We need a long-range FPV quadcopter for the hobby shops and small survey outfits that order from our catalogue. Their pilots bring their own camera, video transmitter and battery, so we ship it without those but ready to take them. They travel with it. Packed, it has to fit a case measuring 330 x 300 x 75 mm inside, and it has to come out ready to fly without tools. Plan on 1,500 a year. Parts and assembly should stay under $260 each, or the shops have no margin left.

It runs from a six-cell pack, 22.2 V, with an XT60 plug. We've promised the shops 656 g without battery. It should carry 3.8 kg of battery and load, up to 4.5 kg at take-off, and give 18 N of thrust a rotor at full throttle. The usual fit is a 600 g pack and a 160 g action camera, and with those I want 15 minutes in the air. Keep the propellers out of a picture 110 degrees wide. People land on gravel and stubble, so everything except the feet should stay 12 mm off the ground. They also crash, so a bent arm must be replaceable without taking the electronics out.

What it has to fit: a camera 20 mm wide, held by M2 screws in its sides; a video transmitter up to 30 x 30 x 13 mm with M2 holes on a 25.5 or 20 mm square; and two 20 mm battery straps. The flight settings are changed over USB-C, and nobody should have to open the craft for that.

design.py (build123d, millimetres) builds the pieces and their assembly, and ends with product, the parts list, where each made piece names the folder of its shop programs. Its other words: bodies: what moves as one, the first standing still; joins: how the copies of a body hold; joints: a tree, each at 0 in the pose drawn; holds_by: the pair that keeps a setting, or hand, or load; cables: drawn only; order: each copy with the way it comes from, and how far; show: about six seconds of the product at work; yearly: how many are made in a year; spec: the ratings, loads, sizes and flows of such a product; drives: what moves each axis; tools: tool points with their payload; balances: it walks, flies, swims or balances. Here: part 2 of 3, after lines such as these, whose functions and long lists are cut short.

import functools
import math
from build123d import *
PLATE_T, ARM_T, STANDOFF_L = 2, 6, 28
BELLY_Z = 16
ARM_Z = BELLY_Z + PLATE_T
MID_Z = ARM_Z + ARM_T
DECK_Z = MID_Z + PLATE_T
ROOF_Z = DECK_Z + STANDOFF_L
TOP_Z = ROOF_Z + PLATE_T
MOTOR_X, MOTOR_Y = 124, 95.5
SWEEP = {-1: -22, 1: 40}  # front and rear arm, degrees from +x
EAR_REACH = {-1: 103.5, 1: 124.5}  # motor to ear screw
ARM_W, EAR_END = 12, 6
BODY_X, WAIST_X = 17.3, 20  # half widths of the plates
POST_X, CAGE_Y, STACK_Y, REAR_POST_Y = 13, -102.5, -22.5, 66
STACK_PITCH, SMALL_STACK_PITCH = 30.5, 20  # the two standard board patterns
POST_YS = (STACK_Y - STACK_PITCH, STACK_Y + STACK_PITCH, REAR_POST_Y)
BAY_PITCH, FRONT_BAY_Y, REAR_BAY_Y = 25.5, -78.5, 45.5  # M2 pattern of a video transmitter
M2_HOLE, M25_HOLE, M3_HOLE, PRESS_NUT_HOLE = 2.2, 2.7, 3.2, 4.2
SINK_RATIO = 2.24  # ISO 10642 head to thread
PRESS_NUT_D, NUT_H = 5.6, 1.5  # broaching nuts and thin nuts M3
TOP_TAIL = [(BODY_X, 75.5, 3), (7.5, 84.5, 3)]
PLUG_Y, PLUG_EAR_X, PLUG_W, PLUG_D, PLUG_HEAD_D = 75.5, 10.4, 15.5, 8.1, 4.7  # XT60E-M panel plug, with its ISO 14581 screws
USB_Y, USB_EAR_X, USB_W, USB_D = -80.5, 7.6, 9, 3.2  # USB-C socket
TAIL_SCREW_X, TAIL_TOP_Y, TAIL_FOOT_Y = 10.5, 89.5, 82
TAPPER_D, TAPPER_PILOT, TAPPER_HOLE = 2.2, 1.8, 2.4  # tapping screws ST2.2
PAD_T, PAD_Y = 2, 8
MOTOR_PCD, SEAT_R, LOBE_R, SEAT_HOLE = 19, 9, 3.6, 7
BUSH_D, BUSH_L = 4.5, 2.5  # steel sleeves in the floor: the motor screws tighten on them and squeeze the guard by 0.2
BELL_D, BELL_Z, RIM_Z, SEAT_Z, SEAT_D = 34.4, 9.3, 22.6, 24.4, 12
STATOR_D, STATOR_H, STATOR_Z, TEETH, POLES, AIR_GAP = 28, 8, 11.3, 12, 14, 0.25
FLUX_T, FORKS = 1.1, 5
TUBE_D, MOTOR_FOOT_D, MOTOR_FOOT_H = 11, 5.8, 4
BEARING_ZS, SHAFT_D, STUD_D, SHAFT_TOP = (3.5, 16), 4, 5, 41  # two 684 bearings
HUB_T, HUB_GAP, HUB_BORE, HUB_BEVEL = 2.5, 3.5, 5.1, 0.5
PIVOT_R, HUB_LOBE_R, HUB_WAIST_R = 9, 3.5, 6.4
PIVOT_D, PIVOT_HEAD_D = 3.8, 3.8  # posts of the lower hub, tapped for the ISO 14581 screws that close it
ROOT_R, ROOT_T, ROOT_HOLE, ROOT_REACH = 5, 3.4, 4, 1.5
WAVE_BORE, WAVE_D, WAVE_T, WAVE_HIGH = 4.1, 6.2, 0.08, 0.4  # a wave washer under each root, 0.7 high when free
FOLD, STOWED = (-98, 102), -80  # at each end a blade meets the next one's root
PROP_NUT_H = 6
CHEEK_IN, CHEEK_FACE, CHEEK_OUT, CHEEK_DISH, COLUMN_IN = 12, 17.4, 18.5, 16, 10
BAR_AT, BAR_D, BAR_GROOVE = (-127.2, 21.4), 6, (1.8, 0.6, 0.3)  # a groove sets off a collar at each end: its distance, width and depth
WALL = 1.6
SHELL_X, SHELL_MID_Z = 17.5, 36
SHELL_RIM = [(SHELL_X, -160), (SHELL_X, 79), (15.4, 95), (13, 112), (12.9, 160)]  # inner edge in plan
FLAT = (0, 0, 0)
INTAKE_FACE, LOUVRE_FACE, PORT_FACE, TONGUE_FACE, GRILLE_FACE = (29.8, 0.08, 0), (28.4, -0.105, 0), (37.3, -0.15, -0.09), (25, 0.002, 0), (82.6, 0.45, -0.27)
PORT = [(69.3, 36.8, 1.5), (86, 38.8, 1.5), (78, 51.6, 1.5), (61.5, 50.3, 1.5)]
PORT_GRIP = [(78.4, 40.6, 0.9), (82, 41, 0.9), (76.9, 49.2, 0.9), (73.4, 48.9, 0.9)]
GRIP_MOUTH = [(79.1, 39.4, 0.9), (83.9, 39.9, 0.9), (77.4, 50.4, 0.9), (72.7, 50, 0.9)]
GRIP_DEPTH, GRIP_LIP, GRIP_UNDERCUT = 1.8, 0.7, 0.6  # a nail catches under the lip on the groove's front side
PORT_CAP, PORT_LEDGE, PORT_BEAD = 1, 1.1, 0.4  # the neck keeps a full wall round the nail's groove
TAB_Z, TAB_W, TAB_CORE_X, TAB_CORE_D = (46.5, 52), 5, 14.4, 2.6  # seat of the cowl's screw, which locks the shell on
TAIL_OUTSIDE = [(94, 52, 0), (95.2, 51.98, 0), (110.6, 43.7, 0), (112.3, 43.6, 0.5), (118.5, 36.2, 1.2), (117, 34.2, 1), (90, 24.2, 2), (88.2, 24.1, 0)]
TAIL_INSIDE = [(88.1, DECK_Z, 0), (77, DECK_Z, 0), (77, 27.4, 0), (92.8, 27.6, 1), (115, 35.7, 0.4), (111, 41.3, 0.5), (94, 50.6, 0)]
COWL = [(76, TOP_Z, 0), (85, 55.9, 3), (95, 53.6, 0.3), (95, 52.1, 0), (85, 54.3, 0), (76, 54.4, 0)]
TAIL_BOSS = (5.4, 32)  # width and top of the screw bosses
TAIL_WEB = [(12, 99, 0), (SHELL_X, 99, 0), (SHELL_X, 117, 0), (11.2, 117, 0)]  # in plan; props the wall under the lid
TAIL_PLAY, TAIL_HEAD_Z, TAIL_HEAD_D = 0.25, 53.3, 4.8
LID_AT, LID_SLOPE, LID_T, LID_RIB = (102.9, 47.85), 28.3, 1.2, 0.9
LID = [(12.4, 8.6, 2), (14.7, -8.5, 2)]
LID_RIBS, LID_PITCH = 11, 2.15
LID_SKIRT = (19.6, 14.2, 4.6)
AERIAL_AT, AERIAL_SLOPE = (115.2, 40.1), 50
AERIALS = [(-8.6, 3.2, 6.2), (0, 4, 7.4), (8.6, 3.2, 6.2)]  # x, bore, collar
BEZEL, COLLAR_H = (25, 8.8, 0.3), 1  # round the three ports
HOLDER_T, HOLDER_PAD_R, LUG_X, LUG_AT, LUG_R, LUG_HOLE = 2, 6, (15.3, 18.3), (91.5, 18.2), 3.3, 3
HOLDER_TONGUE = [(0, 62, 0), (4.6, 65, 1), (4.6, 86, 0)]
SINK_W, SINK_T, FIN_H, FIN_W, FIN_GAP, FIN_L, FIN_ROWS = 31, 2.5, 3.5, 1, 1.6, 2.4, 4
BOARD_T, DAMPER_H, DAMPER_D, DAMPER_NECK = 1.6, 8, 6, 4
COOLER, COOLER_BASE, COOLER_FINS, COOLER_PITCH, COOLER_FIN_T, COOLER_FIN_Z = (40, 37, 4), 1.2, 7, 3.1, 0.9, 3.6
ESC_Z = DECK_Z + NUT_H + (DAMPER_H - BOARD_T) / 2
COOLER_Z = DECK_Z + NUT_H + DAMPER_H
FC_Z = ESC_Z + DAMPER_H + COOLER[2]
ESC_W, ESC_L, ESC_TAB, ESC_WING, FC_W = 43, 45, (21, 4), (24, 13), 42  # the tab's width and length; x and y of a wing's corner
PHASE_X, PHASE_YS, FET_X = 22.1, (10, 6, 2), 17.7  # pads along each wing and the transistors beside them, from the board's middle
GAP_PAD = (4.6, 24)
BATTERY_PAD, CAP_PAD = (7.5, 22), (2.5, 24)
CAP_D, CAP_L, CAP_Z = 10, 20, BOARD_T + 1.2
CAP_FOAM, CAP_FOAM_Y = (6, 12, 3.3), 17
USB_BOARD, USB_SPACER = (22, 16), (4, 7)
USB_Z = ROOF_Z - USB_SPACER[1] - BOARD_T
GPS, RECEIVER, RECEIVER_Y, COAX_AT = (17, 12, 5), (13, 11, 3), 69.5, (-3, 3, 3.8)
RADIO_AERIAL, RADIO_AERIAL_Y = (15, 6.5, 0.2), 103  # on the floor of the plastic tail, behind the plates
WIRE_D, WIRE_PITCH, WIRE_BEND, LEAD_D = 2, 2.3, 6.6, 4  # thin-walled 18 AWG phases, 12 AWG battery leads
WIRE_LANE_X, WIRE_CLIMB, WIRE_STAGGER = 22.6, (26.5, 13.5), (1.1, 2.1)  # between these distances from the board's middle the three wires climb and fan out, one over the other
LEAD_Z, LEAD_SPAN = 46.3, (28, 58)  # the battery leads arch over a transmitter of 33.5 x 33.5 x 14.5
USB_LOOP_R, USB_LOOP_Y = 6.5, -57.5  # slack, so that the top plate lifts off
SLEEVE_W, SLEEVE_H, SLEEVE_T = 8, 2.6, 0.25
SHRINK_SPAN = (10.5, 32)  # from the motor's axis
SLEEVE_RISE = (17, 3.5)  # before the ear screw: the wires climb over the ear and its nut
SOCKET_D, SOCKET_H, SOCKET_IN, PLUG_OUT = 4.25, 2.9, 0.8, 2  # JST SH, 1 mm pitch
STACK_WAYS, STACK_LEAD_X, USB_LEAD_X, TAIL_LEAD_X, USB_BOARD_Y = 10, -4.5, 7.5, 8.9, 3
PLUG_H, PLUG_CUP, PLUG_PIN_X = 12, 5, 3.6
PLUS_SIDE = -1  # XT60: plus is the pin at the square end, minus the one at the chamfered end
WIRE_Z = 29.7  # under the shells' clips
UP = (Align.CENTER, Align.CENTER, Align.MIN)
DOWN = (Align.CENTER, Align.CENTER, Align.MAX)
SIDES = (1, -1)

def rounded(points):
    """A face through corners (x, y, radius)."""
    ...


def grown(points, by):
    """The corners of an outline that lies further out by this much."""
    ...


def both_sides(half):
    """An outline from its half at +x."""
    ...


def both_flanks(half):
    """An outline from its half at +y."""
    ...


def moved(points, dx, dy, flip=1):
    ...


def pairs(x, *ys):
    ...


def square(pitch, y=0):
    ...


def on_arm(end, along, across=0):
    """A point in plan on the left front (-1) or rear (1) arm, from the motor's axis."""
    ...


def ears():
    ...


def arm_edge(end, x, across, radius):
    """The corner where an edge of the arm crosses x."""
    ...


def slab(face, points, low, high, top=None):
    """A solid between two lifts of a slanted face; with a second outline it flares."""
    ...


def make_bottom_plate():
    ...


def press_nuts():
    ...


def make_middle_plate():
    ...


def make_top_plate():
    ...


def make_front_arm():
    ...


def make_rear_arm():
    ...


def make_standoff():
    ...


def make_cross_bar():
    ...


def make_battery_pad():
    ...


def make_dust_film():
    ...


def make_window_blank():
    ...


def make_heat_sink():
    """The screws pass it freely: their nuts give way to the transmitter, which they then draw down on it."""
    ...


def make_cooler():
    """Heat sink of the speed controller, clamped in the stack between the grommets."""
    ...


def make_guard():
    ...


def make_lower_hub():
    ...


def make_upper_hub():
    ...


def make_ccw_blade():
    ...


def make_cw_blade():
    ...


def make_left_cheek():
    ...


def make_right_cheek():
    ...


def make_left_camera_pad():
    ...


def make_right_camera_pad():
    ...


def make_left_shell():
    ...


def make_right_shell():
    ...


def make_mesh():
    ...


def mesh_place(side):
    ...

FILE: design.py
def make_left_port_plug():
    neck = grown(PORT, -PORT_LEDGE - 0.05)
    back = -PORT_CAP - WALL
    with BuildPart() as plug:
        add(slab(PORT_FACE, PORT, -PORT_CAP, 0))
        add(slab(PORT_FACE, neck, back - 0.05, -PORT_CAP))
        add(slab(PORT_FACE, grown(neck, -0.2), back - 1.2, back - 0.05, grown(neck, PORT_BEAD)))
        add(slab(PORT_FACE, grown(neck, -1.3), back - 2, -GRIP_DEPTH - 0.8), mode=Mode.SUBTRACT)
        add(slab(PORT_FACE, grown(PORT_GRIP, -0.2), -GRIP_LIP, 0.1, GRIP_MOUTH), mode=Mode.SUBTRACT)
        add(slab(PORT_FACE, PORT_GRIP, -GRIP_DEPTH, 0.1), mode=Mode.SUBTRACT)
        add(slab(PORT_FACE, moved(PORT_GRIP, -GRIP_UNDERCUT, 0), -GRIP_DEPTH, -GRIP_LIP), mode=Mode.SUBTRACT)
    return plug.part


def make_right_port_plug():
    return mirror(make_left_port_plug(), Plane.YZ)


# ---------------------------------------------------------------- tail
LID_PLACE = Location((0, *LID_AT), (-LID_SLOPE, 0, 0))
AERIAL_PLACE = Location((0, *AERIAL_AT), (-AERIAL_SLOPE, 0, 0))


def tail_plan():
    return both_sides([(SHELL_X - TAIL_PLAY + 0.05, 74, 0), *[(x - TAIL_PLAY, y, 0) for x, y in SHELL_RIM[1:4]], (SHELL_RIM[3][0] - TAIL_PLAY - 0.15, 120, 0)])


def make_tail_housing(ports=True):
    """Without its ports it is the moulding, before they are drilled."""
    with BuildPart() as tail:
        with BuildSketch(Plane.YZ):
            add(rounded([*TAIL_OUTSIDE, *TAIL_INSIDE]))
        extrude(amount=SHELL_X, both=True)
        with BuildPart():
            with BuildSketch():
                add([rounded(moved(TAIL_WEB, 0, 0, side)) for side in SIDES])
            extrude(amount=60)
            add(slab(FLAT, TAIL_OUTSIDE, -SHELL_X, SHELL_X), mode=Mode.INTERSECT)
        with BuildSketch():
            add(rounded(tail_plan()))
        extrude(amount=60, mode=Mode.INTERSECT)
        wide, top = TAIL_BOSS
        with BuildSketch(Plane.XZ.offset(-TAIL_FOOT_Y + wide / 2)):
            with Locations(*pairs(TAIL_SCREW_X, DECK_Z + 1)):
                Rectangle(wide - 0.4, top - DECK_Z - 1, align=(Align.CENTER, Align.MIN))
        extrude(amount=-28, taper=-0.6)
        with BuildSketch(Plane.YZ):
            add(rounded([(89, 20, 0), (90, 24.2, 0), (117, 34.2, 0), (120, 20, 0)]))
        extrude(amount=SHELL_X, both=True, mode=Mode.SUBTRACT)
        with Locations(LID_PLACE):
            Box(LID_SKIRT[0], LID_SKIRT[1], 6, mode=Mode.SUBTRACT)
        with BuildSketch(Plane(AERIAL_PLACE).offset(-0.1)):
            SlotOverall(*BEZEL[:2])
        extrude(amount=BEZEL[2] + 0.1, taper=45)
        for x, bore, collar in AERIALS:
            with Locations(AERIAL_PLACE * Pos(x, 0, 0)):
                Cone(collar / 2 + BEZEL[2], collar / 2 + BEZEL[2] - COLLAR_H, COLLAR_H, align=UP)
                if ports:
                    Cylinder(bore / 2, 7, mode=Mode.SUBTRACT)
        with Locations(*[(x, y, top + 1) for x, y in pairs(TAIL_SCREW_X, TAIL_FOOT_Y)]):
            Hole(TAPPER_PILOT / 2, 10)
    return tail.part


def make_tail_cowl():
    with BuildPart() as cowl:
        with BuildSketch(Plane.YZ):
            add(rounded(COWL))
        extrude(amount=SHELL_X, both=True)
        with BuildSketch():
            add(rounded(tail_plan()))
            add(rounded(grown(both_sides([(BODY_X + 1.1, 60, 0), (BODY_X + 1.1, TOP_TAIL[0][1] - 1, 0), TOP_TAIL[1]]), 0.2)), mode=Mode.SUBTRACT)
            with Locations((0, 78)):
                Rectangle(50, 20, align=(Align.CENTER, Align.MAX), mode=Mode.SUBTRACT)
        extrude(amount=60, mode=Mode.INTERSECT)
        with Locations(*[(x, y, TAB_Z[1]) for x, y in pairs(TAIL_SCREW_X, TAIL_TOP_Y)]):
            Cone(TAIL_HEAD_D / 2 + 0.8, TAIL_HEAD_D / 2 + 1.1, 2, align=UP)
        with Locations(*[(x, y, TOP_Z) for x, y in pairs(TAIL_SCREW_X, TAIL_TOP_Y)]):
            CounterBoreHole(TAPPER_HOLE / 2, TAIL_HEAD_D / 2, TOP_Z - TAIL_HEAD_Z, 6)
    return cowl.part


def make_tail_lid():
    wide, long, deep = LID_SKIRT
    with BuildPart() as lid:
        with BuildSketch():
            add(rounded(both_sides(LID)))
        extrude(amount=LID_T)
        with BuildSketch(Plane.XY.offset(LID_T)):
            for k in range(LID_RIBS):  # the ribs close up into three groups above the aerial ports
                x = (k - LID_RIBS // 2) * LID_PITCH
                kink = 0 if abs(k - LID_RIBS // 2) < 2 else math.copysign(1, x)
                path = [(x * 1.08, -7.2), (x * 0.86, 1.5), (x * 0.86 + kink, 4), (x * 0.86 + kink, 7.4)]
                add(rounded([*[(u + 0.45, v, 0) for u, v in path], *[(u - 0.45, v, 0) for u, v in reversed(path)]]))
        extrude(amount=LID_RIB)
        with BuildSketch():
            RectangleRounded(wide - 0.1, long - 0.1, 0.5)
        extrude(amount=-deep)
        with BuildSketch(Plane.XZ):  # barbs behind the housing's wall
            for side in SIDES:
                add(rounded(moved([(0, -1.9, 0), (0.9, -1.9, 0), (0, -deep + 0.5, 0)], wide / 2 - 0.5, 0, side)))
        extrude(amount=4, both=True)
        with Locations((0, 0, -deep)):
            Box(GPS[0] + 0.3, GPS[1] + 0.3, deep, align=UP, mode=Mode.SUBTRACT)
    return lid.part


def make_dipole_holder():
    y, z = LUG_AT
    with BuildPart() as holder:
        with BuildSketch(Plane.XY.offset(MID_Z)):
            with Locations(*pairs(TAIL_SCREW_X + 0.5, TAIL_FOOT_Y)):
                Circle(HOLDER_PAD_R)
            add(rounded(both_sides([(0, 83, 0), (7, 79, 0), (LUG_X[0] + 1, 83, 0), (LUG_X[0] + 1, 90, 0), (7, 88, 2), (0, 91, 2)])))
        extrude(amount=-HOLDER_T)
        with BuildSketch(Plane.XY.offset(MID_Z)):
            add(rounded(both_sides(HOLDER_TONGUE)))
            with Locations((0, 69), (0, 80)):
                SlotOverall(4, 1.8, rotation=90, mode=Mode.SUBTRACT)
        extrude(amount=-HOLDER_T / 2)
        for side in SIDES:
            with BuildSketch(Plane.YZ.offset(side * sum(LUG_X) / 2)):
                add(rounded([(y - 10, MID_Z, 0), (y - 2, z - LUG_R, LUG_R), (y + LUG_R + 1, z - LUG_R, LUG_R - 0.8), (y + 0.5, MID_Z, 0)]))
                with Locations(LUG_AT):
                    Circle(LUG_HOLE / 2, mode=Mode.SUBTRACT)
            extrude(amount=(LUG_X[1] - LUG_X[0]) / 2, both=True)
        with Locations(*[(x, y, MID_Z) for x, y in pairs(TAIL_SCREW_X, TAIL_FOOT_Y)]):
            Hole(TAPPER_HOLE / 2)
    return holder.part


# ---------------------------------------------------------------- boards
def esc_outline():
    tab_w, tab_l = ESC_TAB
    wing = [(ESC_W / 2, -ESC_WING[1], 1), (ESC_WING[0], -ESC_WING[1], 1), (*ESC_WING, 1), (ESC_W / 2, ESC_WING[1], 1)]
    return both_sides([(ESC_W / 2, -ESC_L / 2, 2), *wing, (ESC_W / 2, ESC_L / 2, 2), (tab_w / 2, ESC_L / 2, 1), (tab_w / 2, ESC_L / 2 + tab_l, 1)])


def fc_outline():
    return both_sides([(FC_W / 2, -FC_W / 2, 4), (FC_W / 2, FC_W / 2, 4)])


def usb_outline():
    wide, long = USB_BOARD
    return both_sides([(wide / 2, USB_BOARD_Y - long / 2, 2), (wide / 2, USB_BOARD_Y + long / 2, 2)])


def bare_board(outline, *holes):
    with BuildPart() as board:
        with BuildSketch():
            add(rounded(outline))
            for diameter, places in holes:
                with Locations(*places):
                    Circle(diameter / 2, mode=Mode.SUBTRACT)
        extrude(amount=BOARD_T)
    return board.part


def make_speed_controller():
    return bare_board(esc_outline(), (DAMPER_NECK, square(STACK_PITCH)), (1, pairs(*CAP_PAD)))


def make_flight_controller():
    return bare_board(fc_outline(), (DAMPER_NECK, square(STACK_PITCH)))


def make_usb_board():
    return bare_board(usb_outline(), (M2_HOLE, pairs(USB_EAR_X, 0)))


# ---------------------------------------------------------------- bought: outrunner motor 2808
def turned(profile):
    with BuildPart() as part:
        with BuildSketch(Plane.XZ):
            Polygon(*profile, align=None)
        revolve(axis=Axis.Z)
    return part.part


def ring(bore, outside, low, high):
    return turned([(bore / 2, low), (outside / 2, low), (outside / 2, high), (bore / 2, high)])


def make_motor_base():
    low, high = BEARING_ZS
    with BuildPart() as base:
        add(turned([(4.5, 0), (6.4, 0), (6.4, BELL_Z), (6, STATOR_Z), (TUBE_D / 2, STATOR_Z), (TUBE_D / 2, high + 4), (4.5, high + 4), (4.5, high), (3.9, high), (3.9, low + 4), (4.5, low + 4)]))
        with PolarLocations(MOTOR_PCD / 2, 4, 45):
            Cylinder(MOTOR_FOOT_D / 2, MOTOR_FOOT_H, align=UP)
        for k in range(4):  # webs from the tube down to the feet
            with BuildSketch(Plane.XZ.rotated((0, 0, 45 + 90 * k))):
                Polygon((5, 0), (7.7, 0), (7.7, MOTOR_FOOT_H + 2.5), (6, BELL_Z - 1), (5, BELL_Z - 1), align=None)
            extrude(amount=1.6, both=True)
        with PolarLocations(MOTOR_PCD / 2, 4, 45):
            Hole(1.5)
    return base.part


def make_stator():
    with BuildPart() as core:
        with BuildSketch(Plane.XY.offset(STATOR_Z)):
            Circle(STATOR_D / 2)
            Circle(STATOR_D / 2 - 0.8, mode=Mode.SUBTRACT)
            with PolarLocations(STATOR_D / 2, TEETH, 180 / TEETH):
                Rectangle(3, 1.5, mode=Mode.SUBTRACT)
            with PolarLocations(10, TEETH):
                Rectangle(7, 2)
            Circle(7)
            Circle(TUBE_D / 2, mode=Mode.SUBTRACT)
        extrude(amount=STATOR_H)
    return core.part


def make_winding():
    with BuildPart() as coil:
        for r, wide, over in ((7.1, 3.4, 1.1), (12.6, 5.6, 1.8)):
            with BuildSketch(Plane.YZ.offset(r)):
                with Locations((0, STATOR_Z + STATOR_H / 2)):
                    RectangleRounded(wide, STATOR_H + 2 * over, over)
        loft()
        with Locations((10, 0, STATOR_Z)):
            Box(8, 2.02, STATOR_H, align=UP, mode=Mode.SUBTRACT)
    with BuildPart() as winding:
        with PolarLocations(0, TEETH):
            add(coil.part)
        add(ring(13.4, 15.6, BELL_Z + 0.3, STATOR_Z - 0.4))  # the links from coil to coil
        with Locations((-6.6, 0, WIRE_Z - MID_Z - WIRE_D / 2)):  # joints of the three leads
            Box(2, 3 * WIRE_PITCH, 5.6, align=(Align.MAX, Align.CENTER, Align.MIN))
    return winding.part


def make_bearing_outer():
    return ring(6, 9, 0, 4)


def make_bearing_inner():
    return ring(SHAFT_D, 5.6, 0, 4)

def make_bell():
    r, shoulder = BELL_D / 2, STATOR_Z + STATOR_H + 0.5
    with BuildPart() as spokes:
        with BuildSketch(Plane.XY.offset(RIM_Z - 2)):
            with PolarLocations(r - 1.2, FORKS, 20):
                for angle in (-15, 0, 15):  # each spoke forks in three toward the hub
                    Rectangle(12.5, 1, rotation=angle, align=(Align.MAX, Align.CENTER))
        extrude(amount=5)
        add(turned([(4, RIM_Z - 0.4), (r - 1, RIM_Z - 1.3), (r - 1, RIM_Z - 0.1), (SEAT_D / 2, SEAT_Z - 0.7), (4, SEAT_Z - 0.7)]), mode=Mode.INTERSECT)
    with BuildPart() as bell:
        add(turned([(r - FLUX_T - 0.5, shoulder), (r, shoulder), (r, RIM_Z - 0.9), (r - 0.9, RIM_Z), (r - FLUX_T - 0.5, RIM_Z)]))
        add(turned([(SHAFT_D / 2, BEARING_ZS[1] + 4.05), (2.8, BEARING_ZS[1] + 4.05), (SEAT_D / 2, RIM_Z - 0.5), (SEAT_D / 2, SEAT_Z), (STUD_D / 2, SEAT_Z), (STUD_D / 2, RIM_Z), (SHAFT_D / 2, RIM_Z)]))
        add(spokes.part)
    return bell.part


def make_magnet_ring():
    with BuildPart() as rotor:
        with BuildSketch(Plane.XY.offset(STATOR_Z - 0.3)):
            Circle(BELL_D / 2 - FLUX_T + 0.1)
            Circle(STATOR_D / 2 + AIR_GAP, mode=Mode.SUBTRACT)
            with PolarLocations(STATOR_D / 2 + 1, POLES):
                Rectangle(4, 1.1, mode=Mode.SUBTRACT)
        extrude(amount=STATOR_H + 0.6)
        add(ring(BELL_D - 2 * FLUX_T, BELL_D, BELL_Z, STATOR_Z + STATOR_H + 0.5))
    return rotor.part


def make_motor_shaft():
    low = BEARING_ZS[0]
    return turned([(1.5, low), (SHAFT_D / 2, low), (SHAFT_D / 2, RIM_Z), (STUD_D / 2, RIM_Z), (STUD_D / 2, SHAFT_TOP - 0.6), (STUD_D / 2 - 0.6, SHAFT_TOP), (1, SHAFT_TOP), (1, SHAFT_TOP - 1.5), (0, SHAFT_TOP - 2), (0, low + 5), (1.5, low + 5)])


# ---------------------------------------------------------------- bought: fasteners
def keyed(profile, top, key, depth):
    with BuildPart() as screw:
        add(turned(profile))
        with BuildSketch(Plane.XY.offset(top)):
            RegularPolygon(key / 2, 6, major_radius=False)
        extrude(amount=-depth, mode=Mode.SUBTRACT)
    return screw.part


def shank(d, length):
    return [(0, -length), (0.4 * d, -length), (d / 2, 0.1 * d - length)]


def sunk_screw(d, length, head=None):
    """ISO 10642, unless it has a head of its own."""
    r = (head or d * SINK_RATIO) / 2
    return keyed([*shank(d, length), (d / 2, d / 2 - r), (r, 0), (0, 0)], 0, {2: 1.3, 2.5: 1.5, 3: 2}[d], 0.4 * d)


def button_screw(d, length):
    """ISO 7380."""
    return keyed([*shank(d, length), (d / 2, 0), (0.95 * d, 0), (0.95 * d, 0.1 * d), (0.85 * d, 0.26 * d), (0.65 * d, 0.44 * d), (0.42 * d, 0.55 * d), (0, 0.55 * d)], 0.55 * d, 2 * d / 3, 0.35 * d)


def cap_screw(d, length):
    """ISO 4762."""
    return keyed([*shank(d, length), (d / 2, 0), (0.95 * d, 0), (0.95 * d, 0.9 * d), (0.87 * d, d), (0, d)], d, 0.75 * d, 0.55 * d)


def make_motor_screw():
    """DIN 7984 M3 x 12."""
    return keyed([*shank(3, 12), (1.5, 0), (2.75, 0), (2.75, 1.7), (2.45, 2), (0, 2)], 2, 2, 1.5)


def tapping_screw(length):
    with BuildPart() as screw:
        add(turned([(0, -length), (0.2, -length), (TAPPER_D / 2, 1.76 - length), (TAPPER_D / 2, 0), (2.1, 0), (2.1, 1.05), (1.4, 1.8), (0, 1.8)]))
        with Locations((0, 0, 1.8)), PolarLocations(0, 2, 0, 180):
            Box(2.2, 0.5, 1.1, align=DOWN, mode=Mode.SUBTRACT)
    return screw.part


def make_press_nut():
    """Broaching nut KF2-M3. The teeth on its shank, 4.7 across, cut their own way into the plate and aren't drawn."""
    return turned([(1.5, -NUT_H), (PRESS_NUT_HOLE / 2, -NUT_H), (PRESS_NUT_HOLE / 2, 0), (PRESS_NUT_D / 2, 0), (PRESS_NUT_D / 2, NUT_H), (1.5, NUT_H)])


def m3_nut(hexagon, high):
    with BuildPart() as nut:
        with BuildSketch():
            RegularPolygon(2.75, 6, major_radius=False)
        extrude(amount=hexagon)
        Cylinder(2.5, high, align=UP)
        Hole(1.5)
    return nut.part


def make_bay_nut():
    """ISO 4032 M2."""
    with BuildPart() as nut:
        with BuildSketch():
            RegularPolygon(2, 6, major_radius=False)
        extrude(amount=1.6)
        Hole(1)
    return nut.part


def make_prop_nut():
    with BuildPart() as nut:
        with BuildSketch():
            RegularPolygon(4, 6, major_radius=False)
        extrude(amount=PROP_NUT_H)
        Cone(4.1 + 1.7 * PROP_NUT_H, 4.1, PROP_NUT_H, align=UP, mode=Mode.INTERSECT)
        add(turned([(0, 0), (5.7, 0), (5.7, 0.6), (4, 1.7), (0, 1.7)]))
        Hole(STUD_D / 2)
    return nut.part


def make_wave_washer():
    """At its working height, with three crests against the root."""
    wave = (WAVE_HIGH - WAVE_T) / 2
    turns = [math.radians(10 * k) for k in range(36)]
    rims = [Edge.make_spline([(d / 2 * math.cos(a), d / 2 * math.sin(a), wave + wave * math.cos(3 * a)) for a in turns], periodic=True) for d in (WAVE_BORE, WAVE_D)]
    with BuildPart() as washer:
        extrude(Face.make_surface_from_curves(*rims), amount=WAVE_T, dir=(0, 0, 1))
    return washer.part


def make_damper():
    flange, r, neck = (DAMPER_H - BOARD_T) / 2, DAMPER_D / 2, DAMPER_NECK / 2
    return turned([(1.5, 0), (r - 0.6, 0), (r, flange), (neck, flange), (neck, flange + BOARD_T), (r, flange + BOARD_T), (r - 0.6, DAMPER_H), (1.5, DAMPER_H)])


# ---------------------------------------------------------------- bought: electrical parts
def make_battery_plug():
    """XT60E-M, from the top plate's underside."""
    with BuildPart() as plug:
        with BuildSketch(Plane.XY.offset(PLATE_T)):
            RectangleRounded(PLUG_W, PLUG_D, 1.5)
        extrude(amount=-PLUG_H)
        with BuildSketch():
            SlotOverall(2 * PLUG_EAR_X + 6.4, PLUG_D - 0.2)
        extrude(amount=-4)
        with BuildSketch(Plane.XY.offset(PLATE_T)):
            add(rounded(both_flanks([(-6.7, 3.1, 0.5), (4.9, 3.1, 0.3), (6.7, 1.4, 0.3)])))
        extrude(amount=-8, mode=Mode.SUBTRACT)
        for x, diameter in ((PLUG_EAR_X, 2.5), (PLUG_PIN_X, 3.5)):
            with Locations(*pairs(x, 0)):
                Hole(diameter / 2)
    return plug.part


def make_plug_pin():
    low = PLATE_T - PLUG_H
    return turned([(0, low - PLUG_CUP), (2.1, low - PLUG_CUP), (2.1, low), (1.75, low), (1.75, 0.3), (1.2, 1), (0, 1)])


def make_capacitor():
    """From the speed controller's origin; it lies behind the board on its two bent legs."""
    (x, y), z = CAP_PAD, CAP_Z
    start = ESC_L / 2 + ESC_TAB[1] + 1
    with BuildPart() as cap:
        with Locations(Location((0, start, z), (-90, 0, 0))):
            Cylinder(CAP_D / 2, CAP_L, align=UP)
        fillet(cap.edges().filter_by(GeomType.CIRCLE), 0.6)
        with Locations(*[Location((u, y - 0.3, z), (-90, 0, 0)) for u, _ in pairs(x, 0)]):
            Cylinder(0.4, start - y + 0.3, align=UP)
        with Locations(*[(u, y, z + 0.2) for u, _ in pairs(x, 0)]):
            Cylinder(0.45, z + 1, align=DOWN)
    return cap.part


def make_capacitor_pad():
    """Foam tape on the deck, as the can presses into it: on its legs alone the can would swing with the rotors."""
    with BuildPart() as pad:
        Box(*CAP_FOAM, align=UP)
        with Locations(Location((0, 0, ESC_Z + CAP_Z - DECK_Z), (90, 0, 0))):
            Cylinder(CAP_D / 2, CAP_L, mode=Mode.SUBTRACT)
    return pad.part


def make_gap_pad():
    """As the cooler squeezes it over a row of transistors."""
    with BuildPart() as pad:
        Box(*GAP_PAD, COOLER_Z - ESC_Z - BOARD_T, align=UP)
    return pad.part


def make_usb_socket():
    high = TOP_Z - USB_Z - BOARD_T
    with BuildPart() as socket:
        with BuildSketch():
            SlotOverall(USB_W, USB_D)
        extrude(amount=high)
        with BuildSketch(Plane.XY.offset(high)):
            SlotOverall(8.34, 2.56)
        extrude(amount=-6.2, mode=Mode.SUBTRACT)
        Box(6.7, 0.7, high - 1.5, align=UP)
    return socket.part


def socket(ways):
    """JST SH, side entry: the mouth is at y = 0 and faces -y."""
    with BuildPart() as part:
        Box(ways + 2, SOCKET_D, SOCKET_H, align=(Align.CENTER, Align.MIN, Align.MIN))
        with Locations((0, 0, 0.45)):
            Box(ways + 0.9, 3, 2, align=(Align.CENTER, Align.MIN, Align.MIN), mode=Mode.SUBTRACT)
    return part.part


def lead_plug(ways):
    with BuildPart() as part:
        with Locations((0, 0, 0.45)):
            Box(ways + 0.94, 3, 2, align=(Align.CENTER, Align.MIN, Align.MIN))
        with Locations((0, 0, 0.15)):
            Box(ways + 2, PLUG_OUT, 2.6, align=(Align.CENTER, Align.MAX, Align.MIN))
    return part.part


def make_satellite_module():
    wide, long, high = GPS
    with BuildPart() as module:
        Box(wide, long, 2.6, align=DOWN)
        Box(wide - 2, long - 2, high, align=DOWN)
    return module.part


def make_receiver():
    wide, long, high = RECEIVER
    with BuildPart() as module:
        Box(wide, long, high, align=UP)
        with Locations((*COAX_AT[:2], high)):
            Cylinder(1, 1.5, align=UP)  # U.FL socket, with the aerial's plug on it
    return module.part


def make_radio_aerial():
    with BuildPart() as aerial:
        Box(*RADIO_AERIAL, align=UP)
    return aerial.part


def eased(share):
    share = min(max(share, 0), 1)
    return share * share * (3 - 2 * share)


def wire_height(end, back):
    """Middle of the phase wires, so far back from the motor: down onto the arm, then up over the ear's nut."""
    flat, (start, top) = MID_Z + SLEEVE_H / 2, SLEEVE_RISE
    lift = 1 - eased((back - SHRINK_SPAN[0]) / (SHRINK_SPAN[1] - 4 - SHRINK_SPAN[0])) + eased((back - EAR_REACH[end] + start) / (start - top))
    return flat + (WIRE_Z - flat) * lift


def sheath(end, stations):
    with BuildPart() as tube:
        for wall, mode in ((0, Mode.ADD), (SLEEVE_T, Mode.SUBTRACT)):
            for back in stations:
                with BuildSketch(Plane.YZ.offset(-back)):
                    with Locations((0, wire_height(end, back) + 0.05 * (wire_height(end, back) > MID_Z + SLEEVE_H))):
                        SlotOverall(SLEEVE_W - 2 * wall, SLEEVE_H - 2 * wall)
            loft(ruled=True, mode=mode)
    return tube.part


def make_shrink_tube():
    start, stop = SHRINK_SPAN
    return sheath(1, [*(start + (stop - 4 - start) * k / 6 for k in range(7)), stop])


def sleeve(end):
    start, top = SLEEVE_RISE
    return sheath(end, [SHRINK_SPAN[1], *(EAR_REACH[end] - start + (start - top) * k / 6 for k in range(7))])


# ---------------------------------------------------------------- places
CORNERS = {"front left": (1, -1), "front right": (-1, -1), "rear right": (-1, 1), "rear left": (1, 1)}
HUB_Z = MID_Z + SEAT_Z
BLADE_Z = HUB_Z + HUB_T + HUB_GAP - ROOT_T / 2  # the washer presses the root against the upper hub
FLIP = Rot(180, 0, 0)
SEATS = [Location((side * MOTOR_X, end * MOTOR_Y, 0), SWEEP[end] if side > 0 else 180 - SWEEP[end]) for side, end in CORNERS.values()]
ROTORS = [Location((side * MOTOR_X, end * MOTOR_Y, 0), -90 * end) for side, end in CORNERS.values()]
HANDS = [-side * end for side, end in CORNERS.values()]
PIVOTS = [[rotor * Rot(0, 0, 120 * k) * Pos(PIVOT_R, 0, BLADE_Z) for k in range(3)] for rotor in ROTORS]
FC_FRONT_Y, FC_REAR_Y = STACK_Y - FC_W / 2 + SOCKET_IN, STACK_Y + FC_W / 2 - SOCKET_IN
SOCKETS = {  # by their number of ways: the stack lead; the video transmitter; USB, receiver, USB board and satellite module
    STACK_WAYS: [Pos(STACK_LEAD_X, STACK_Y - ESC_L / 2 + SOCKET_IN, ESC_Z + BOARD_T), Pos(STACK_LEAD_X, FC_FRONT_Y, FC_Z + BOARD_T)],
    6: [Location((0, FC_REAR_Y, FC_Z + BOARD_T), 180)],
    4: [Pos(USB_LEAD_X, FC_FRONT_Y, FC_Z + BOARD_T), Location((TAIL_LEAD_X, FC_REAR_Y, FC_Z + BOARD_T), 180),
        Location((0, USB_Y + USB_BOARD_Y + USB_BOARD[1] / 2 - SOCKET_IN, USB_Z + BOARD_T), 180), Location((-TAIL_LEAD_X, FC_REAR_Y, FC_Z + BOARD_T), 180)]}
FLOOR_START, FLOOR_END = (Vector(0, y, z) for y, z, _ in TAIL_INSIDE[3:5])
FLOOR_WAY = (FLOOR_END - FLOOR_START).normalized()
RADIO_AERIAL_PLACE = Location(FLOOR_START + FLOOR_WAY * ((RADIO_AERIAL_Y - FLOOR_START.Y) / FLOOR_WAY.Y), (math.degrees(math.asin(FLOOR_WAY.Z)), 0, 0))


def at(places, z, turn=Rot(0, 0, 0)):
    return [Pos(x, y, z) * turn for x, y in places]


def each(places, piece):
    return [place * piece for place in places]


if __name__ == "__main__":
    motors = [seat * Pos(0, 0, MID_Z) for seat in SEATS]
    bells = [rotor * Pos(0, 0, MID_Z) for rotor in ROTORS]
    turned_over = Pos(0, 0, MID_Z) * Rot(0, 180, 0)
    stack = square(STACK_PITCH, STACK_Y)
    bushes = [seat * Rot(0, 0, 45 + 90 * k) * Pos(MOTOR_PCD / 2, 0, ARM_Z - BUSH_L) for seat in SEATS for k in range(4)]
    posts = [rotor * Rot(0, 0, 120 * k) * Pos(PIVOT_R, 0, HUB_Z + HUB_T) for rotor in ROTORS for k in range(3)]
    assembly = Compound(children=[
        Pos(0, 0, BELLY_Z) * make_bottom_plate(),  # Bottom plate-1
        Pos(0, 0, MID_Z) * make_middle_plate(),  # Middle plate-1
        Pos(0, 0, ROOF_Z) * make_top_plate(),  # Top plate-1
        *each([Pos(0, 0, ARM_Z), turned_over], make_front_arm()),  # Front arm
        *each([Pos(0, 0, ARM_Z), turned_over], make_rear_arm()),  # Rear arm
        *each(at(pairs(POST_X, *POST_YS), DECK_Z), make_standoff()),  # Standoff
        *each(at(press_nuts(), DECK_Z), make_press_nut()),  # Press nut
        *each(at([*ears(), *pairs(POST_X, STACK_Y)], BELLY_Z, FLIP), sunk_screw(3, 12)),  # Ear screw
        *each(at(pairs(POST_X, *POST_YS[:2]), BELLY_Z, FLIP), sunk_screw(3, 16)),  # Root screw
        *each([*at(pairs(POST_X, CAGE_Y), BELLY_Z, FLIP), *at(pairs(POST_X, REAR_POST_Y), MID_Z, FLIP), *at(pairs(POST_X, CAGE_Y, *POST_YS), TOP_Z)], sunk_screw(3, 8)),  # Plate screw
        Pos(0, FRONT_BAY_Y, ARM_Z) * make_dust_film(),  # Dust film-1
        *each([Location((0, FRONT_BAY_Y, BELLY_Z), turn) for turn in (0, 180)], make_window_blank()),  # Window blank
        Pos(0, 0, TOP_Z) * make_battery_pad(),  # Battery pad-1
        Pos(0, REAR_BAY_Y, DECK_Z) * make_heat_sink(),  # Heat sink-1
        *each(at(square(BAY_PITCH, REAR_BAY_Y), MID_Z, FLIP), button_screw(2, 8)),  # Bay screw
        *each(at(square(BAY_PITCH, REAR_BAY_Y), DECK_Z + SINK_T), make_bay_nut()),  # Bay nut
        *each(at(pairs(USB_EAR_X, USB_Y), USB_Z, FLIP), cap_screw(2, 4)),  # Small screw
        make_left_cheek(),  # Left cheek-1
        make_right_cheek(),  # Right cheek-1
        make_left_camera_pad(),  # Left camera pad-1
        make_right_camera_pad(),  # Right camera pad-1
        Location((-CHEEK_IN, *BAR_AT), (0, 90, 0)) * make_cross_bar(),  # Cross bar-1
        *each([Location((side * CHEEK_FACE, *BAR_AT), (0, side * 90, 0)) for side in SIDES], sunk_screw(3, 12)),  # Bar screw
        make_left_shell(),  # Left shell-1
        make_right_shell(),  # Right shell-1
        *each([mesh_place(side) for side in SIDES], make_mesh()),  # Mesh
        make_left_port_plug(),  # Left port plug-1
        make_right_port_plug(),  # Right port plug-1
        make_tail_housing(),  # Tail housing-1
        make_tail_cowl(),  # Tail cowl-1
        LID_PLACE * make_tail_lid(),  # Tail lid-1
        make_dipole_holder(),  # Dipole holder-1
        *each(at(pairs(TAIL_SCREW_X, TAIL_TOP_Y), TAIL_HEAD_Z), tapping_screw(6.5)),  # Cowl screw
        *each(at(pairs(TAIL_SCREW_X, TAIL_FOOT_Y), MID_Z - HOLDER_T, FLIP), tapping_screw(9.5)),  # Tail screw
        *each(SEATS, make_guard()),  # Guard
        *each(bushes, ring(M3_HOLE, BUSH_D, 0, BUSH_L)),  # Guard sleeve
        *each([bush * FLIP for bush in bushes], make_motor_screw()),  # Motor screw
        *each(motors, make_motor_base()),  # Motor base
        *each(motors, make_stator()),  # Stator
        *each(motors, make_winding()),  # Winding
        *each([motor * Pos(0, 0, z) for motor in motors for z in BEARING_ZS], make_bearing_outer()),  # Bearing outer ring
        *each([bell * Pos(0, 0, z) for bell in bells for z in BEARING_ZS], make_bearing_inner()),  # Bearing inner ring
        *each(bells, make_bell()),  # Bell
        *each(bells, make_magnet_ring()),  # Magnet ring
        *each(bells, make_motor_shaft()),  # Motor shaft
        *each([bell * Pos(0, 0, BEARING_ZS[0]) * FLIP for bell in bells], button_screw(3, 4)),  # Shaft screw
        *each([rotor * Pos(0, 0, HUB_Z) for rotor in ROTORS], make_lower_hub()),  # Lower hub
        *each([rotor * Pos(0, 0, HUB_Z + HUB_T + HUB_GAP) for rotor in ROTORS], make_upper_hub()),  # Upper hub
        *each(posts, make_wave_washer()),  # Wave washer
        *each([post * Pos(0, 0, HUB_GAP + HUB_T) for post in posts], sunk_screw(2, 8, PIVOT_HEAD_D)),  # Pivot screw
        *each([pivot for pivots, hand in zip(PIVOTS, HANDS) if hand > 0 for pivot in pivots], make_ccw_blade()),  # CCW blade
        *each([pivot for pivots, hand in zip(PIVOTS, HANDS) if hand < 0 for pivot in pivots], make_cw_blade()),  # CW blade
        *each([rotor * Pos(0, 0, HUB_Z + 2 * HUB_T + HUB_GAP) for rotor in ROTORS], make_prop_nut()),  # Propeller nut
        *each(SEATS, make_shrink_tube()),  # Shrink tube
        *each(SEATS[:2], sleeve(-1)),  # Front sleeve
        *each(SEATS[2:], sleeve(1)),  # Rear sleeve
        *each(at(stack, MID_Z, FLIP), sunk_screw(3, 28)),  # Stack screw
        *each(at(stack, DECK_Z), m3_nut(NUT_H, NUT_H)),  # Thin nut
        *each([*at(stack, DECK_Z + NUT_H), *at(stack, COOLER_Z + COOLER[2])], make_damper()),  # Damper
        *each(at(stack, COOLER_Z + COOLER[2] + DAMPER_H), m3_nut(2.4, 4)),  # Stack nut
        Pos(0, STACK_Y, ESC_Z) * make_speed_controller(),  # Speed controller-1
        Pos(0, STACK_Y, ESC_Z) * make_capacitor(),  # Capacitor-1
        Pos(0, CAP_FOAM_Y, DECK_Z) * make_capacitor_pad(),  # Capacitor pad-1
        *each(at(pairs(FET_X, STACK_Y), ESC_Z + BOARD_T), make_gap_pad()),  # Gap pad
        Pos(0, STACK_Y, COOLER_Z) * make_cooler(),  # Cooler-1
        Pos(0, STACK_Y, FC_Z) * make_flight_controller(),  # Flight controller-1
        Pos(0, USB_Y, USB_Z) * make_usb_board(),  # USB board-1
        Pos(0, USB_Y, USB_Z + BOARD_T) * make_usb_socket(),  # USB socket-1
        *each(at(pairs(USB_EAR_X, USB_Y), USB_Z + BOARD_T), ring(2, USB_SPACER[0], 0, USB_SPACER[1])),  # USB spacer
        *each(at(pairs(USB_EAR_X, USB_Y), TOP_Z), sunk_screw(2, 5)),  # USB screw
        *each(SOCKETS[STACK_WAYS], socket(STACK_WAYS)),  # Stack socket
        *each(SOCKETS[STACK_WAYS], lead_plug(STACK_WAYS)),  # Stack lead plug
        *each(SOCKETS[6], socket(6)),  # Six-way socket
        *each(SOCKETS[4], socket(4)),  # Four-way socket
        *each(SOCKETS[4], lead_plug(4)),  # Four-way plug
        Pos(0, PLUG_Y, ROOF_Z) * make_battery_plug(),  # Battery plug-1
        *each(at(pairs(PLUG_PIN_X, PLUG_Y), ROOF_Z), make_plug_pin()),  # Battery pin
        *each(at(pairs(PLUG_EAR_X, PLUG_Y), TOP_Z), sunk_screw(2.5, 6, PLUG_HEAD_D)),  # Plug screw
        LID_PLACE * make_satellite_module(),  # Satellite module-1
        Pos(0, RECEIVER_Y, DECK_Z) * make_receiver(),  # Receiver-1
        RADIO_AERIAL_PLACE * make_radio_aerial(),  # Radio aerial-1
    ])


# ---------------------------------------------------------------- product
def copies(name, count, first=1):
    return [f"{name}-{k}" for k in range(first, first + count)]


def made(folder, material, finish, **more):
    return {"folder": folder, "material": material, "finish": finish, **more}


def bought(name, material, finish, grams, **more):
    return {"bought": name, "material": material, "finish": finish, "grams": grams, **more}


def thread(d, pitch, start, stop, male=False):
    return {"male": male, "d": d, "pitch": pitch, "from": list(start), "to": list(stop)}


def put(names, way=None, travel=30):
    return {"put": [names] if isinstance(names, str) else names, **({"from": way, "travel": travel} if way else {})}


def blades(n):
    """The three blades of rotor n."""
    return copies("CCW blade" if HANDS[n - 1] > 0 else "CW blade", 3, 1 if n < 3 else 4)


def motor_parts(n):
    """The fixed and the turning parts of motor n."""
    return ([f"Motor base-{n}", f"Stator-{n}", f"Winding-{n}", *copies("Bearing outer ring", 2, 2 * n - 1)],
            [f"Bell-{n}", f"Magnet ring-{n}", f"Motor shaft-{n}", f"Shaft screw-{n}", *copies("Bearing inner ring", 2, 2 * n - 1)])


def cable(d, finish, *points):
    return {"d": d, "finish": finish, "through": [["frame", [round(v, 2) for v in place], [round(v, 3) for v in way]] for place, way in points]}


def arc_to(start, way, end):
    """The end of an arc that leaves its start this way, and the way there."""
    chord = (Vector(end) - Vector(start)).normalized()
    return tuple(end), tuple(chord * 2 * chord.dot(Vector(way)) - Vector(way))


def swerve(start, way, end):
    """Two like arcs, after which a cable runs on the same way."""
    return [(tuple(start), way), arc_to(start, way, (Vector(start) + Vector(end)) / 2), (tuple(end), way)]


def phase_wire(side, end, k):
    """From the winding along the arm, round the corner post, and up onto pad k on top of the speed controller."""
    sweep, across, on = math.radians(SWEEP[end]), -end * (k - 1) * WIRE_PITCH, (0, -end, 0)
    inward, lane = (-math.cos(sweep), -math.sin(sweep), 0), WIRE_LANE_X + k * WIRE_PITCH
    reach, (start, top) = EAR_REACH[end], SLEEVE_RISE
    points = [((*on_arm(end, -back, across), wire_height(end, back)), inward) for back in (8.6, SHRINK_SPAN[0], SHRINK_SPAN[1] - 4, reach - start, reach - top)]
    x, y, _ = arm_edge(end, lane, 2 * across / ARM_W, 0)
    run = (WIRE_BEND + (2 - k) * WIRE_PITCH) * math.tan((math.pi / 2 - abs(sweep)) / 2)
    points += [((x - inward[0] * run, y - inward[1] * run, WIRE_Z), inward), ((lane, y - end * run, WIRE_Z), on)]
    (foot, crest), pad_z = (STACK_Y + end * far for far in WIRE_CLIMB), ESC_Z + BOARD_T + WIRE_D / 2
    high = (WIRE_LANE_X + k * WIRE_STAGGER[0], crest, pad_z + k * WIRE_STAGGER[1])
    pad = (WIRE_LANE_X - 0.2 * k, STACK_Y + end * PHASE_YS[k], pad_z - 0.15 * k)
    brink = (high[0], pad[1] + end * (3 + 2.3 * k), high[2])
    points += [*swerve((lane, foot, WIRE_Z), on, high), (brink, on), arc_to(brink, on, pad)]
    return cable(WIRE_D, "black silicone", *[((side * x, y, z), (side * u, v, w)) for (x, y, z), (u, v, w) in points])


def plug_end(place, across=0):
    return tuple((place * Pos(across, -PLUG_OUT, SOCKET_H / 2)).position)


def stack_wire(k):
    (x, y, low), high = (plug_end(place, k - (STACK_WAYS - 1) / 2) for place in SOCKETS[STACK_WAYS])
    r = (high[2] - low) / 2
    return cable(0.8, ["black", "red", "white"][min(k // 2, 2)] + " silicone", ((x, y, low), FORE), ((x, y - r, low + r), ABOVE), ((x, y, high[2]), AFT), (high, AFT))


def battery_lead(side):
    pad = Vector(side * BATTERY_PAD[0], STACK_Y + BATTERY_PAD[1], ESC_Z + BOARD_T + LEAD_D / 2)
    x, (start, stop) = side * PLUG_PIN_X, LEAD_SPAN
    cup = (x, PLUG_Y - 2.1, ROOF_Z + PLATE_T - PLUG_H - PLUG_CUP / 2)
    return cable(LEAD_D, "#5a1410 plastic" if side == PLUS_SIDE else "black silicone", (pad, AFT), *swerve(pad + Vector(0, 2, 0), AFT, (x, start, LEAD_Z)), *swerve((x, stop, LEAD_Z), AFT, cup))


def usb_lead():
    """With one full turn of slack between its plugs."""
    start, end = plug_end(SOCKETS[4][2]), plug_end(SOCKETS[4][0])
    x, r = end[0], USB_LOOP_R
    turn = [((x * (k + 3) / 7, USB_LOOP_Y + r * math.sin(k * math.pi / 2), end[2] - r + r * math.cos(k * math.pi / 2) + (start[2] - end[2]) * max(0, 1 - k / 2)), way)
            for k, way in enumerate((AFT, BELOW, FORE, ABOVE, AFT))]
    return cable(1.8, "black silicone", (start, AFT), *turn, (end, AFT))


def receiver_lead():
    """Beside the battery leads over the bay, then down behind it."""
    x, _, z = start = plug_end(SOCKETS[4][1])
    r = 7
    return cable(1.8, "white silicone", (start, AFT), ((x, RECEIVER_Y - r, z), AFT), *swerve((x, RECEIVER_Y, z - r), BELOW, (RECEIVER[0] / 2 - 1, RECEIVER_Y, DECK_Z + RECEIVER[2])))


def satellite_lead():
    x, _, z = start = plug_end(SOCKETS[4][3])
    return cable(1.8, "white silicone", (start, AFT), *swerve((x, PLUG_Y - 2, z), AFT, GPS_END + Vector(0, -7, -4.2)), (GPS_END, LID_UP))


def aerial_lead():
    x, y, z = COAX_AT
    feed = (RADIO_AERIAL_PLACE * Pos(0, 0, RADIO_AERIAL[2] + 0.55)).position
    return cable(1.1, "black plastic", ((x, RECEIVER_Y + y + 1, DECK_Z + z), AFT), ((0, FLOOR_START.Y + 2, DECK_Z + z), AFT), (feed, FLOOR_WAY))


ABOVE, BELOW, FORE, AFT = [0, 0, 1], [0, 0, -1], [0, -1, 0], [0, 1, 0]
LID_UP = [0, math.sin(math.radians(LID_SLOPE)), math.cos(math.radians(LID_SLOPE))]
LID_DOWN = [-v for v in LID_UP]
GPS_END = (LID_PLACE * Pos(0, 0, -GPS[2])).position
LAMINATE = "carbon fibre laminate"
BLACK, GREY, DARK, ANODISED = "#1c1c1d plastic", "#6c6d70 plastic", "#2a2a2c plastic", "#141415 anodised aluminium"
MOTOR = "brushless outrunner motor 2808, 1250 KV, 25.2 V 45 A, shaft M5"
XT60 = "XT60E-M panel battery connector, 60 A lasting, 180 A in bursts"
NUMBERED = list(enumerate(CORNERS, 1))
FC_SOCKETS = ["Stack socket-2", "Six-way socket-1", *copies("Four-way socket", 2), "Four-way socket-4"]

product = {
    "name": "Long-range FPV quadcopter",
    "yearly": 1500,
    "pieces": {
        "Bottom plate": made("bottom_plate", LAMINATE, BLACK),
        "Middle plate": made("middle_plate", LAMINATE, BLACK),
        "Top plate": made("top_plate", LAMINATE, BLACK),
        "Front arm": made("front_arm", LAMINATE, BLACK),
        "Rear arm": made("rear_arm", LAMINATE, BLACK),
        "Standoff": made("standoff", "aluminium 6061-T6", ANODISED),
        "Cross bar": made("cross_bar", "aluminium 6061-T6", ANODISED),
        "Left cheek": made("left_cheek", "aluminium 7075-T6", ANODISED),
        "Right cheek": made("right_cheek", "aluminium 7075-T6", ANODISED),
        "Heat sink": made("heat_sink", "aluminium 6061-T6", ANODISED),
        "Cooler": made("cooler", "aluminium 6063-T6", ANODISED),
        "Mesh": made("mesh", "aluminium 5052-H32", "#3a3a3c anodised aluminium"),
        "Left camera pad": made("left_camera_pad", "silicone", "black rubber"),
        "Right camera pad": made("right_camera_pad", "silicone", "black rubber"),
        "Left shell": made("left_shell", "PC-ABS", GREY),
        "Right shell": made("right_shell", "PC-ABS", GREY),
        "Left port plug": made("left_port_plug", "silicone", "#636467 plastic"),
        "Right port plug": made("right_port_plug", "silicone", "#636467 plastic"),
        "Tail housing": made("tail_housing", "PC-ABS", DARK),
        "Tail cowl": made("tail_cowl", "PC-ABS", DARK),
        "Tail lid": made("tail_lid", "TPU", "#3d3d40 plastic"),
        "Dipole holder": made("dipole_holder", "TPU", BLACK),
        "Guard": made("guard", "TPU", "#58595c plastic"),
        "Lower hub": made("lower_hub", "aluminium 7075-T6", ANODISED),
        "Upper hub": made("upper_hub", "aluminium 7075-T6", ANODISED),
        "CCW blade": made("ccw_blade", "PA6-GF30", DARK),
        "CW blade": made("cw_blade", "PA6-GF30", DARK),
        "Battery pad": made("battery_pad", "rubber", "black rubber"),
        "Dust film": made("dust_film", "PC", BLACK),
        "Window blank": made("window_blank", "ABS", BLACK),
        "Speed controller": made("speed_controller", "FR4", "black plastic"),
        "Flight controller": made("flight_controller", "FR4", "black plastic"),
        "USB board": made("usb_board", "FR4", "black plastic"),
        "Motor base": bought(MOTOR, "aluminium 7075", ANODISED, 5.5, threads=[thread(3, 0.5, (*p, 0), (*p, MOTOR_FOOT_H)) for p in square(MOTOR_PCD * math.sqrt(0.5))]),
        "Stator": bought(MOTOR, "silicon steel", "steel", 14),
        "Winding": bought(MOTOR, "copper", "copper", 11),
        "Bearing outer ring": bought(MOTOR, "bearing steel", "steel", 0.8),
        "Bearing inner ring": bought(MOTOR, "bearing steel", "steel", 0.3),
        "Bell": bought(MOTOR, "aluminium 7075", ANODISED, 3.5),
        "Magnet ring": bought(MOTOR, "steel and neodymium", "#141415 paint", 18, inside="nickel"),
        "Motor shaft": bought(MOTOR, "hardened steel", "steel", 4, threads=[thread(STUD_D, 0.8, (0, 0, SEAT_Z + 6), (0, 0, SHAFT_TOP), True)]),
        "Shaft screw": bought(MOTOR, "steel", "steel", 0.4),
        "Propeller nut": bought("flange lock nut M5 with nylon insert, low pattern", "steel", "blackened steel", 1.8, threads=[thread(STUD_D, 0.8, (0, 0, 0), (0, 0, PROP_NUT_H))]),
        "Pivot screw": bought("countersunk screw ISO 14581 M2 x 8 with locking patch", "steel", "blackened steel", 0.18, threads=[thread(2, 0.4, (0, 0, -0.9), (0, 0, -8), True)]),
        "Wave washer": bought("wave spring washer 6.2 x 4.1 x 0.08, free height 0.7, 5 N", "stainless spring steel", "steel", 0.01, flexible=True),
        "Motor screw": bought("low head cap screw DIN 7984 M3 x 12", "steel", "blackened steel", 0.8, threads=[thread(3, 0.5, (0, 0, 0), (0, 0, -12), True)]),
        "Guard sleeve": bought("spacer sleeve 3.2 x 4.5 x 2.5", "steel", "blackened steel", 0.15),
        "Bay screw": bought("button head screw ISO 7380 M2 x 8", "stainless steel", "steel", 0.22, threads=[thread(2, 0.4, (0, 0, 0), (0, 0, -8), True)]),
        "Bay nut": {"bought": "ISO4032 M2"},

        "Press nut": bought("broaching nut KF2-M3, knurled shank", "steel", "blackened steel", 0.3, threads=[thread(3, 0.5, (0, 0, -NUT_H), (0, 0, NUT_H))]),
        "Plug screw": bought("countersunk screw ISO 14581 M2.5 x 6", "steel", "blackened steel", 0.25, threads=[thread(2.5, 0.45, (0, 0, -1.1), (0, 0, -6), True)]),
        "Thin nut": {"bought": "ISO4035 M3"},
        "Stack nut": {"bought": "ISO10511 M3"},
        **{name: {"bought": size, "finish": "blackened steel"} for name, size in {  # the machine screws go in with thread locker
            "Ear screw": "ISO10642 M3x12", "Root screw": "ISO10642 M3x16", "Plate screw": "ISO10642 M3x8", "USB screw": "ISO10642 M2x5", "Small screw": "ISO4762 M2x4",
            "Bar screw": "ISO10642 M3x12", "Stack screw": "ISO10642 M3x28", "Cowl screw": "TAPPING 2.2x6.5", "Tail screw": "TAPPING 2.2x9.5"}.items()},
        "USB spacer": bought("aluminium round spacer M2 x 7, threaded", "aluminium", ANODISED, 0.2, threads=[thread(2, 0.4, (0, 0, 0), (0, 0, USB_SPACER[1]))]),
        "Damper": bought("silicone grommet M3 x 8 for a board stack", "silicone", "#c0281e plastic", 0.15),
        "Shrink tube": bought("heat-shrink tube 8 mm, adhesive lined", "rubber", DARK, 0.2),
        "Front sleeve": bought("braided cable sleeve 6 mm, 68 long", "fabric", BLACK, 0.4),
        "Rear sleeve": bought("braided cable sleeve 6 mm, 89 long", "fabric", BLACK, 0.5),
        "Capacitor": bought("polymer hybrid capacitor 680 uF 35 V, 11 milliohm, 6 A ripple, 10 x 20", "aluminium", "#20304a plastic", 2.8),
        "Capacitor pad": bought("double-sided foam tape 4 mm, 6 x 12", "foam", "black rubber", 0.1),
        "Gap pad": bought("self-adhesive thermal gap pad 6 W/mK, 4.6 x 24 x 3.5", "silicone", "#8fa3b8 plastic", 1.1),
        "USB socket": bought("USB-C receptacle, vertical", "stainless steel", "steel", 0.8),
        "Stack socket": bought("JST SH socket, 10 ways", "PA", "white plastic", 0.18),
        "Six-way socket": bought("JST SH socket, 6 ways", "PA", "white plastic", 0.12),
        "Four-way socket": bought("JST SH socket, 4 ways", "PA", "white plastic", 0.1),
        "Stack lead plug": bought("JST SH plug, 10 ways", "PBT", "white plastic", 0.12),
        "Four-way plug": bought("JST SH plug, 4 ways", "PBT", "white plastic", 0.06),
        "Battery plug": bought(XT60, "PA", "#3b3618 plastic", 3, threads=[thread(2.5, 0.45, (*p, 0), (*p, -4)) for p in pairs(PLUG_EAR_X, 0)]),
        "Battery pin": bought(XT60, "brass", "gold", 1.3),
        "Satellite module": bought("GNSS module M10 with patch aerial, 5 V", "ceramic and FR4", "#b9a58a plastic", 2.6),  # the heading comes from its track, as a compass would lie too near the battery plug
        "Receiver": bought("radio receiver module 2.4 GHz with U.FL socket, 5 V", "FR4", "#1f4d36 plastic", 0.6),
        "Radio aerial": bought("flexible dipole aerial 2.4 GHz, self-adhesive, on coax with U.FL plug", "polyimide and copper", BLACK, 0.05),
    },
    "bodies": {
        "frame": ["Bottom plate-1"],
        **{f"{corner} rotor": [*motor_parts(n)[1], f"Lower hub-{n}", f"Upper hub-{n}", f"Propeller nut-{n}", *copies("Wave washer", 3, 3 * n - 2), *copies("Pivot screw", 3, 3 * n - 2)] for n, corner in NUMBERED},
        **{f"{corner} blade {k}": [name] for n, corner in NUMBERED for k, name in enumerate(blades(n), 1)},
    },
    "joins": [
        *[[nut, "Middle plate-1", "press"] for nut in copies("Press nut", 6)],
        *[[sleeve, f"Guard-{n}", "press"] for n, _ in NUMBERED for sleeve in copies("Guard sleeve", 4, 4 * n - 3)],
        *[[f"Shrink tube-{n}", f"{kind} arm-{k}", "glue"] for n, kind, k in ((1, "Front", 1), (2, "Front", 2), (3, "Rear", 2), (4, "Rear", 1))],
        *[[f"{kind} sleeve-{n}", f"{kind} arm-{k}", "glue"] for n, kind, k in ((1, "Front", 1), (2, "Front", 2), (1, "Rear", 2), (2, "Rear", 1))],
        *[join for n, side in ((1, "Left"), (2, "Right")) for join in (
            [f"Mesh-{n}", f"{side} shell-1", "glue"], [f"{side} port plug-1", f"{side} shell-1", "snap"], [f"{side} camera pad-1", f"{side} cheek-1", "press"],
            [f"Window blank-{n}", "Dust film-1", "glue"], [f"{side} shell-1", f"{side} cheek-1", "snap"],
            *([f"{side} shell-1", f"Standoff-{n + 2 * k}", "snap"] for k in range(3)))],
        ["Battery pad-1", "Top plate-1", "glue"], ["Dust film-1", "Bottom plate-1", "glue"], ["Receiver-1", "Middle plate-1", "glue"], ["Radio aerial-1", "Tail housing-1", "glue"],
        ["Tail lid-1", "Tail housing-1", "snap"], ["Satellite module-1", "Tail lid-1", "glue"], ["Capacitor pad-1", "Middle plate-1", "glue"], ["Capacitor pad-1", "Capacitor-1", "glue"],
        *[[pad, "Speed controller-1", "glue"] for pad in copies("Gap pad", 2)],
        *[[part, "Speed controller-1", "solder"] for part in ("Capacitor-1", "Stack socket-1")],
        *[[part, "Flight controller-1", "solder"] for part in FC_SOCKETS],
        *[[part, "USB board-1", "solder"] for part in ("USB socket-1", "Four-way socket-3")],
        *[[f"{plug}-{k}", f"{seat}-{k}", "press"] for plug, seat, count in (("Stack lead plug", "Stack socket", 2), ("Four-way plug", "Four-way socket", 4)) for k in range(1, count + 1)],
    ],
    "joints": [
        *[{"name": f"{corner} rotor", "type": "hinge", "on": "frame", "moves": f"{corner} rotor", "at": list((ROTORS[n - 1] * Pos(0, 0, MID_Z + STATOR_Z)).position), "axis": [0, 0, HANDS[n - 1]]} for n, corner in NUMBERED],
        *[{"name": f"{corner} fold {k}", "type": "hinge", "on": f"{corner} rotor", "moves": f"{corner} blade {k}", "at": list(pivot.position), "axis": [0, 0, HANDS[n - 1]], "range": list(FOLD),
           "holds_by": [f"Wave washer-{3 * n - 3 + k}", blades(n)[k - 1]]}  # some 6 N mm of friction keep a blade folded, and spinning flings it out
          for n, corner in NUMBERED for k, pivot in enumerate(PIVOTS[n - 1], 1)],
    ],
    # 1,250 rpm a volt at 22.2 V; 7.6 mN m an ampere at 20 A lasting and 40 A peak
    "drives": [{"joint": f"{corner} rotor", "by": [f"Stator-{n}", f"Magnet ring-{n}"], "rated": 0.15, "peak": 0.3, "speed": 1250 * 22.2 * 6} for n, corner in NUMBERED],
    "tools": [{"on": "Battery pad-1", "at": [0, 0, TOP_Z + PAD_T], "payload_kg": 3.8}],  # battery and load, up to 4.5 kg at take-off
    "balances": True,
    # Battery rail: six-cell pack on the XT60 plug, 22.2 V (25.2 V full), 60 A lasting and 160 A in bursts; two 12 AWG leads to the speed controller, with the capacitor and a 26 V suppressor across them.
    # A bridge draws its winding's current times its duty: 4 x 20 A in a hover at 4.5 kg are 56 A from the pack, and only full throttle takes 4 x 40 A.
    # This rail has no fuse, which would drop the craft: two shunts on the speed controller measure it up to 260 A, and the flight controller limits the throttle.
    # Motors: one three-phase bridge of 40 V transistors each, under the cooler; 20 A lasting and 40 A peak, three 18 AWG wires; back-EMF gives the position, and the bridge brakes.
    # Gate rail 10 V 0.2 A and logic rail 3.3 V 0.1 A, from two converters on the speed controller.
    # Stack lead: two grounds, battery voltage on two ways through a 2 A fuse, current sense and four motor signals to the flight controller; one of its ten ways is empty.
    # Converters on the flight controller: 12 V 1.5 A for the video transmitter (six-way socket with its serial line, empty on the bare version), 5 V 1 A for the receiver,
    # the satellite module (four-way leads) and an analogue camera, and from that 3.3 V 0.4 A for its processor, gyros and barometers. The receiver's aerial is on a coax.
    # USB: four-way lead from the USB board. There is no stop button: the radio's arming switch stops the bridges, and the battery plug isolates them.
    "cables": [
        *[phase_wire(side, end, k) for side, end in CORNERS.values() for k in range(3)],
        *[battery_lead(side) for side in SIDES],
        *[stack_wire(k) for k in range(STACK_WAYS - 1)],
        usb_lead(), receiver_lead(), satellite_lead(), aerial_lead(),
    ],
    "order": [
        {"group": "belly", "steps": [put("Bottom plate-1"), put("Dust film-1", ABOVE), put(copies("Window blank", 2), BELOW)]},
        put("@belly"),
        *[put(name, ABOVE) for name in (*copies("Front arm", 2), *copies("Rear arm", 2))],
        {"group": "deck", "steps": [put("Middle plate-1"), put(copies("Press nut", 6), ABOVE), put(copies("Stack screw", 4), BELOW), put(copies("Thin nut", 4), ABOVE),
                                    put("Heat sink-1", ABOVE), put(copies("Bay screw", 4), BELOW), put(copies("Bay nut", 4), ABOVE), put(["Receiver-1", "Capacitor pad-1"], ABOVE)]},
        put("@deck", ABOVE),
        put(copies("Ear screw", 6), BELOW),
        put(copies("Standoff", 6), ABOVE),
        put([*copies("Root screw", 4), *copies("Plate screw", 2, 3)], BELOW),
        {"group": "speed controller", "steps": [put("Speed controller-1"), put(["Stack socket-1", "Capacitor-1"], ABOVE), put(copies("Damper", 4), ABOVE)]},
        put("@speed controller", ABOVE),
        put(["Battery plug-1", *copies("Battery pin", 2)], ABOVE),  # soldered to its leads on the bench; it stays on them when the top plate comes off
        *[step for n, corner in NUMBERED for step in (
            {"group": f"{corner} guard", "steps": [put(f"Guard-{n}"), put(copies("Guard sleeve", 4, 4 * n - 3), ABOVE, 12)]},
            put(f"@{corner} guard", BELOW))],
        put(copies("Shrink tube", 4), ABOVE),  # tubes and sleeves are slid over the motors' wires and come with them
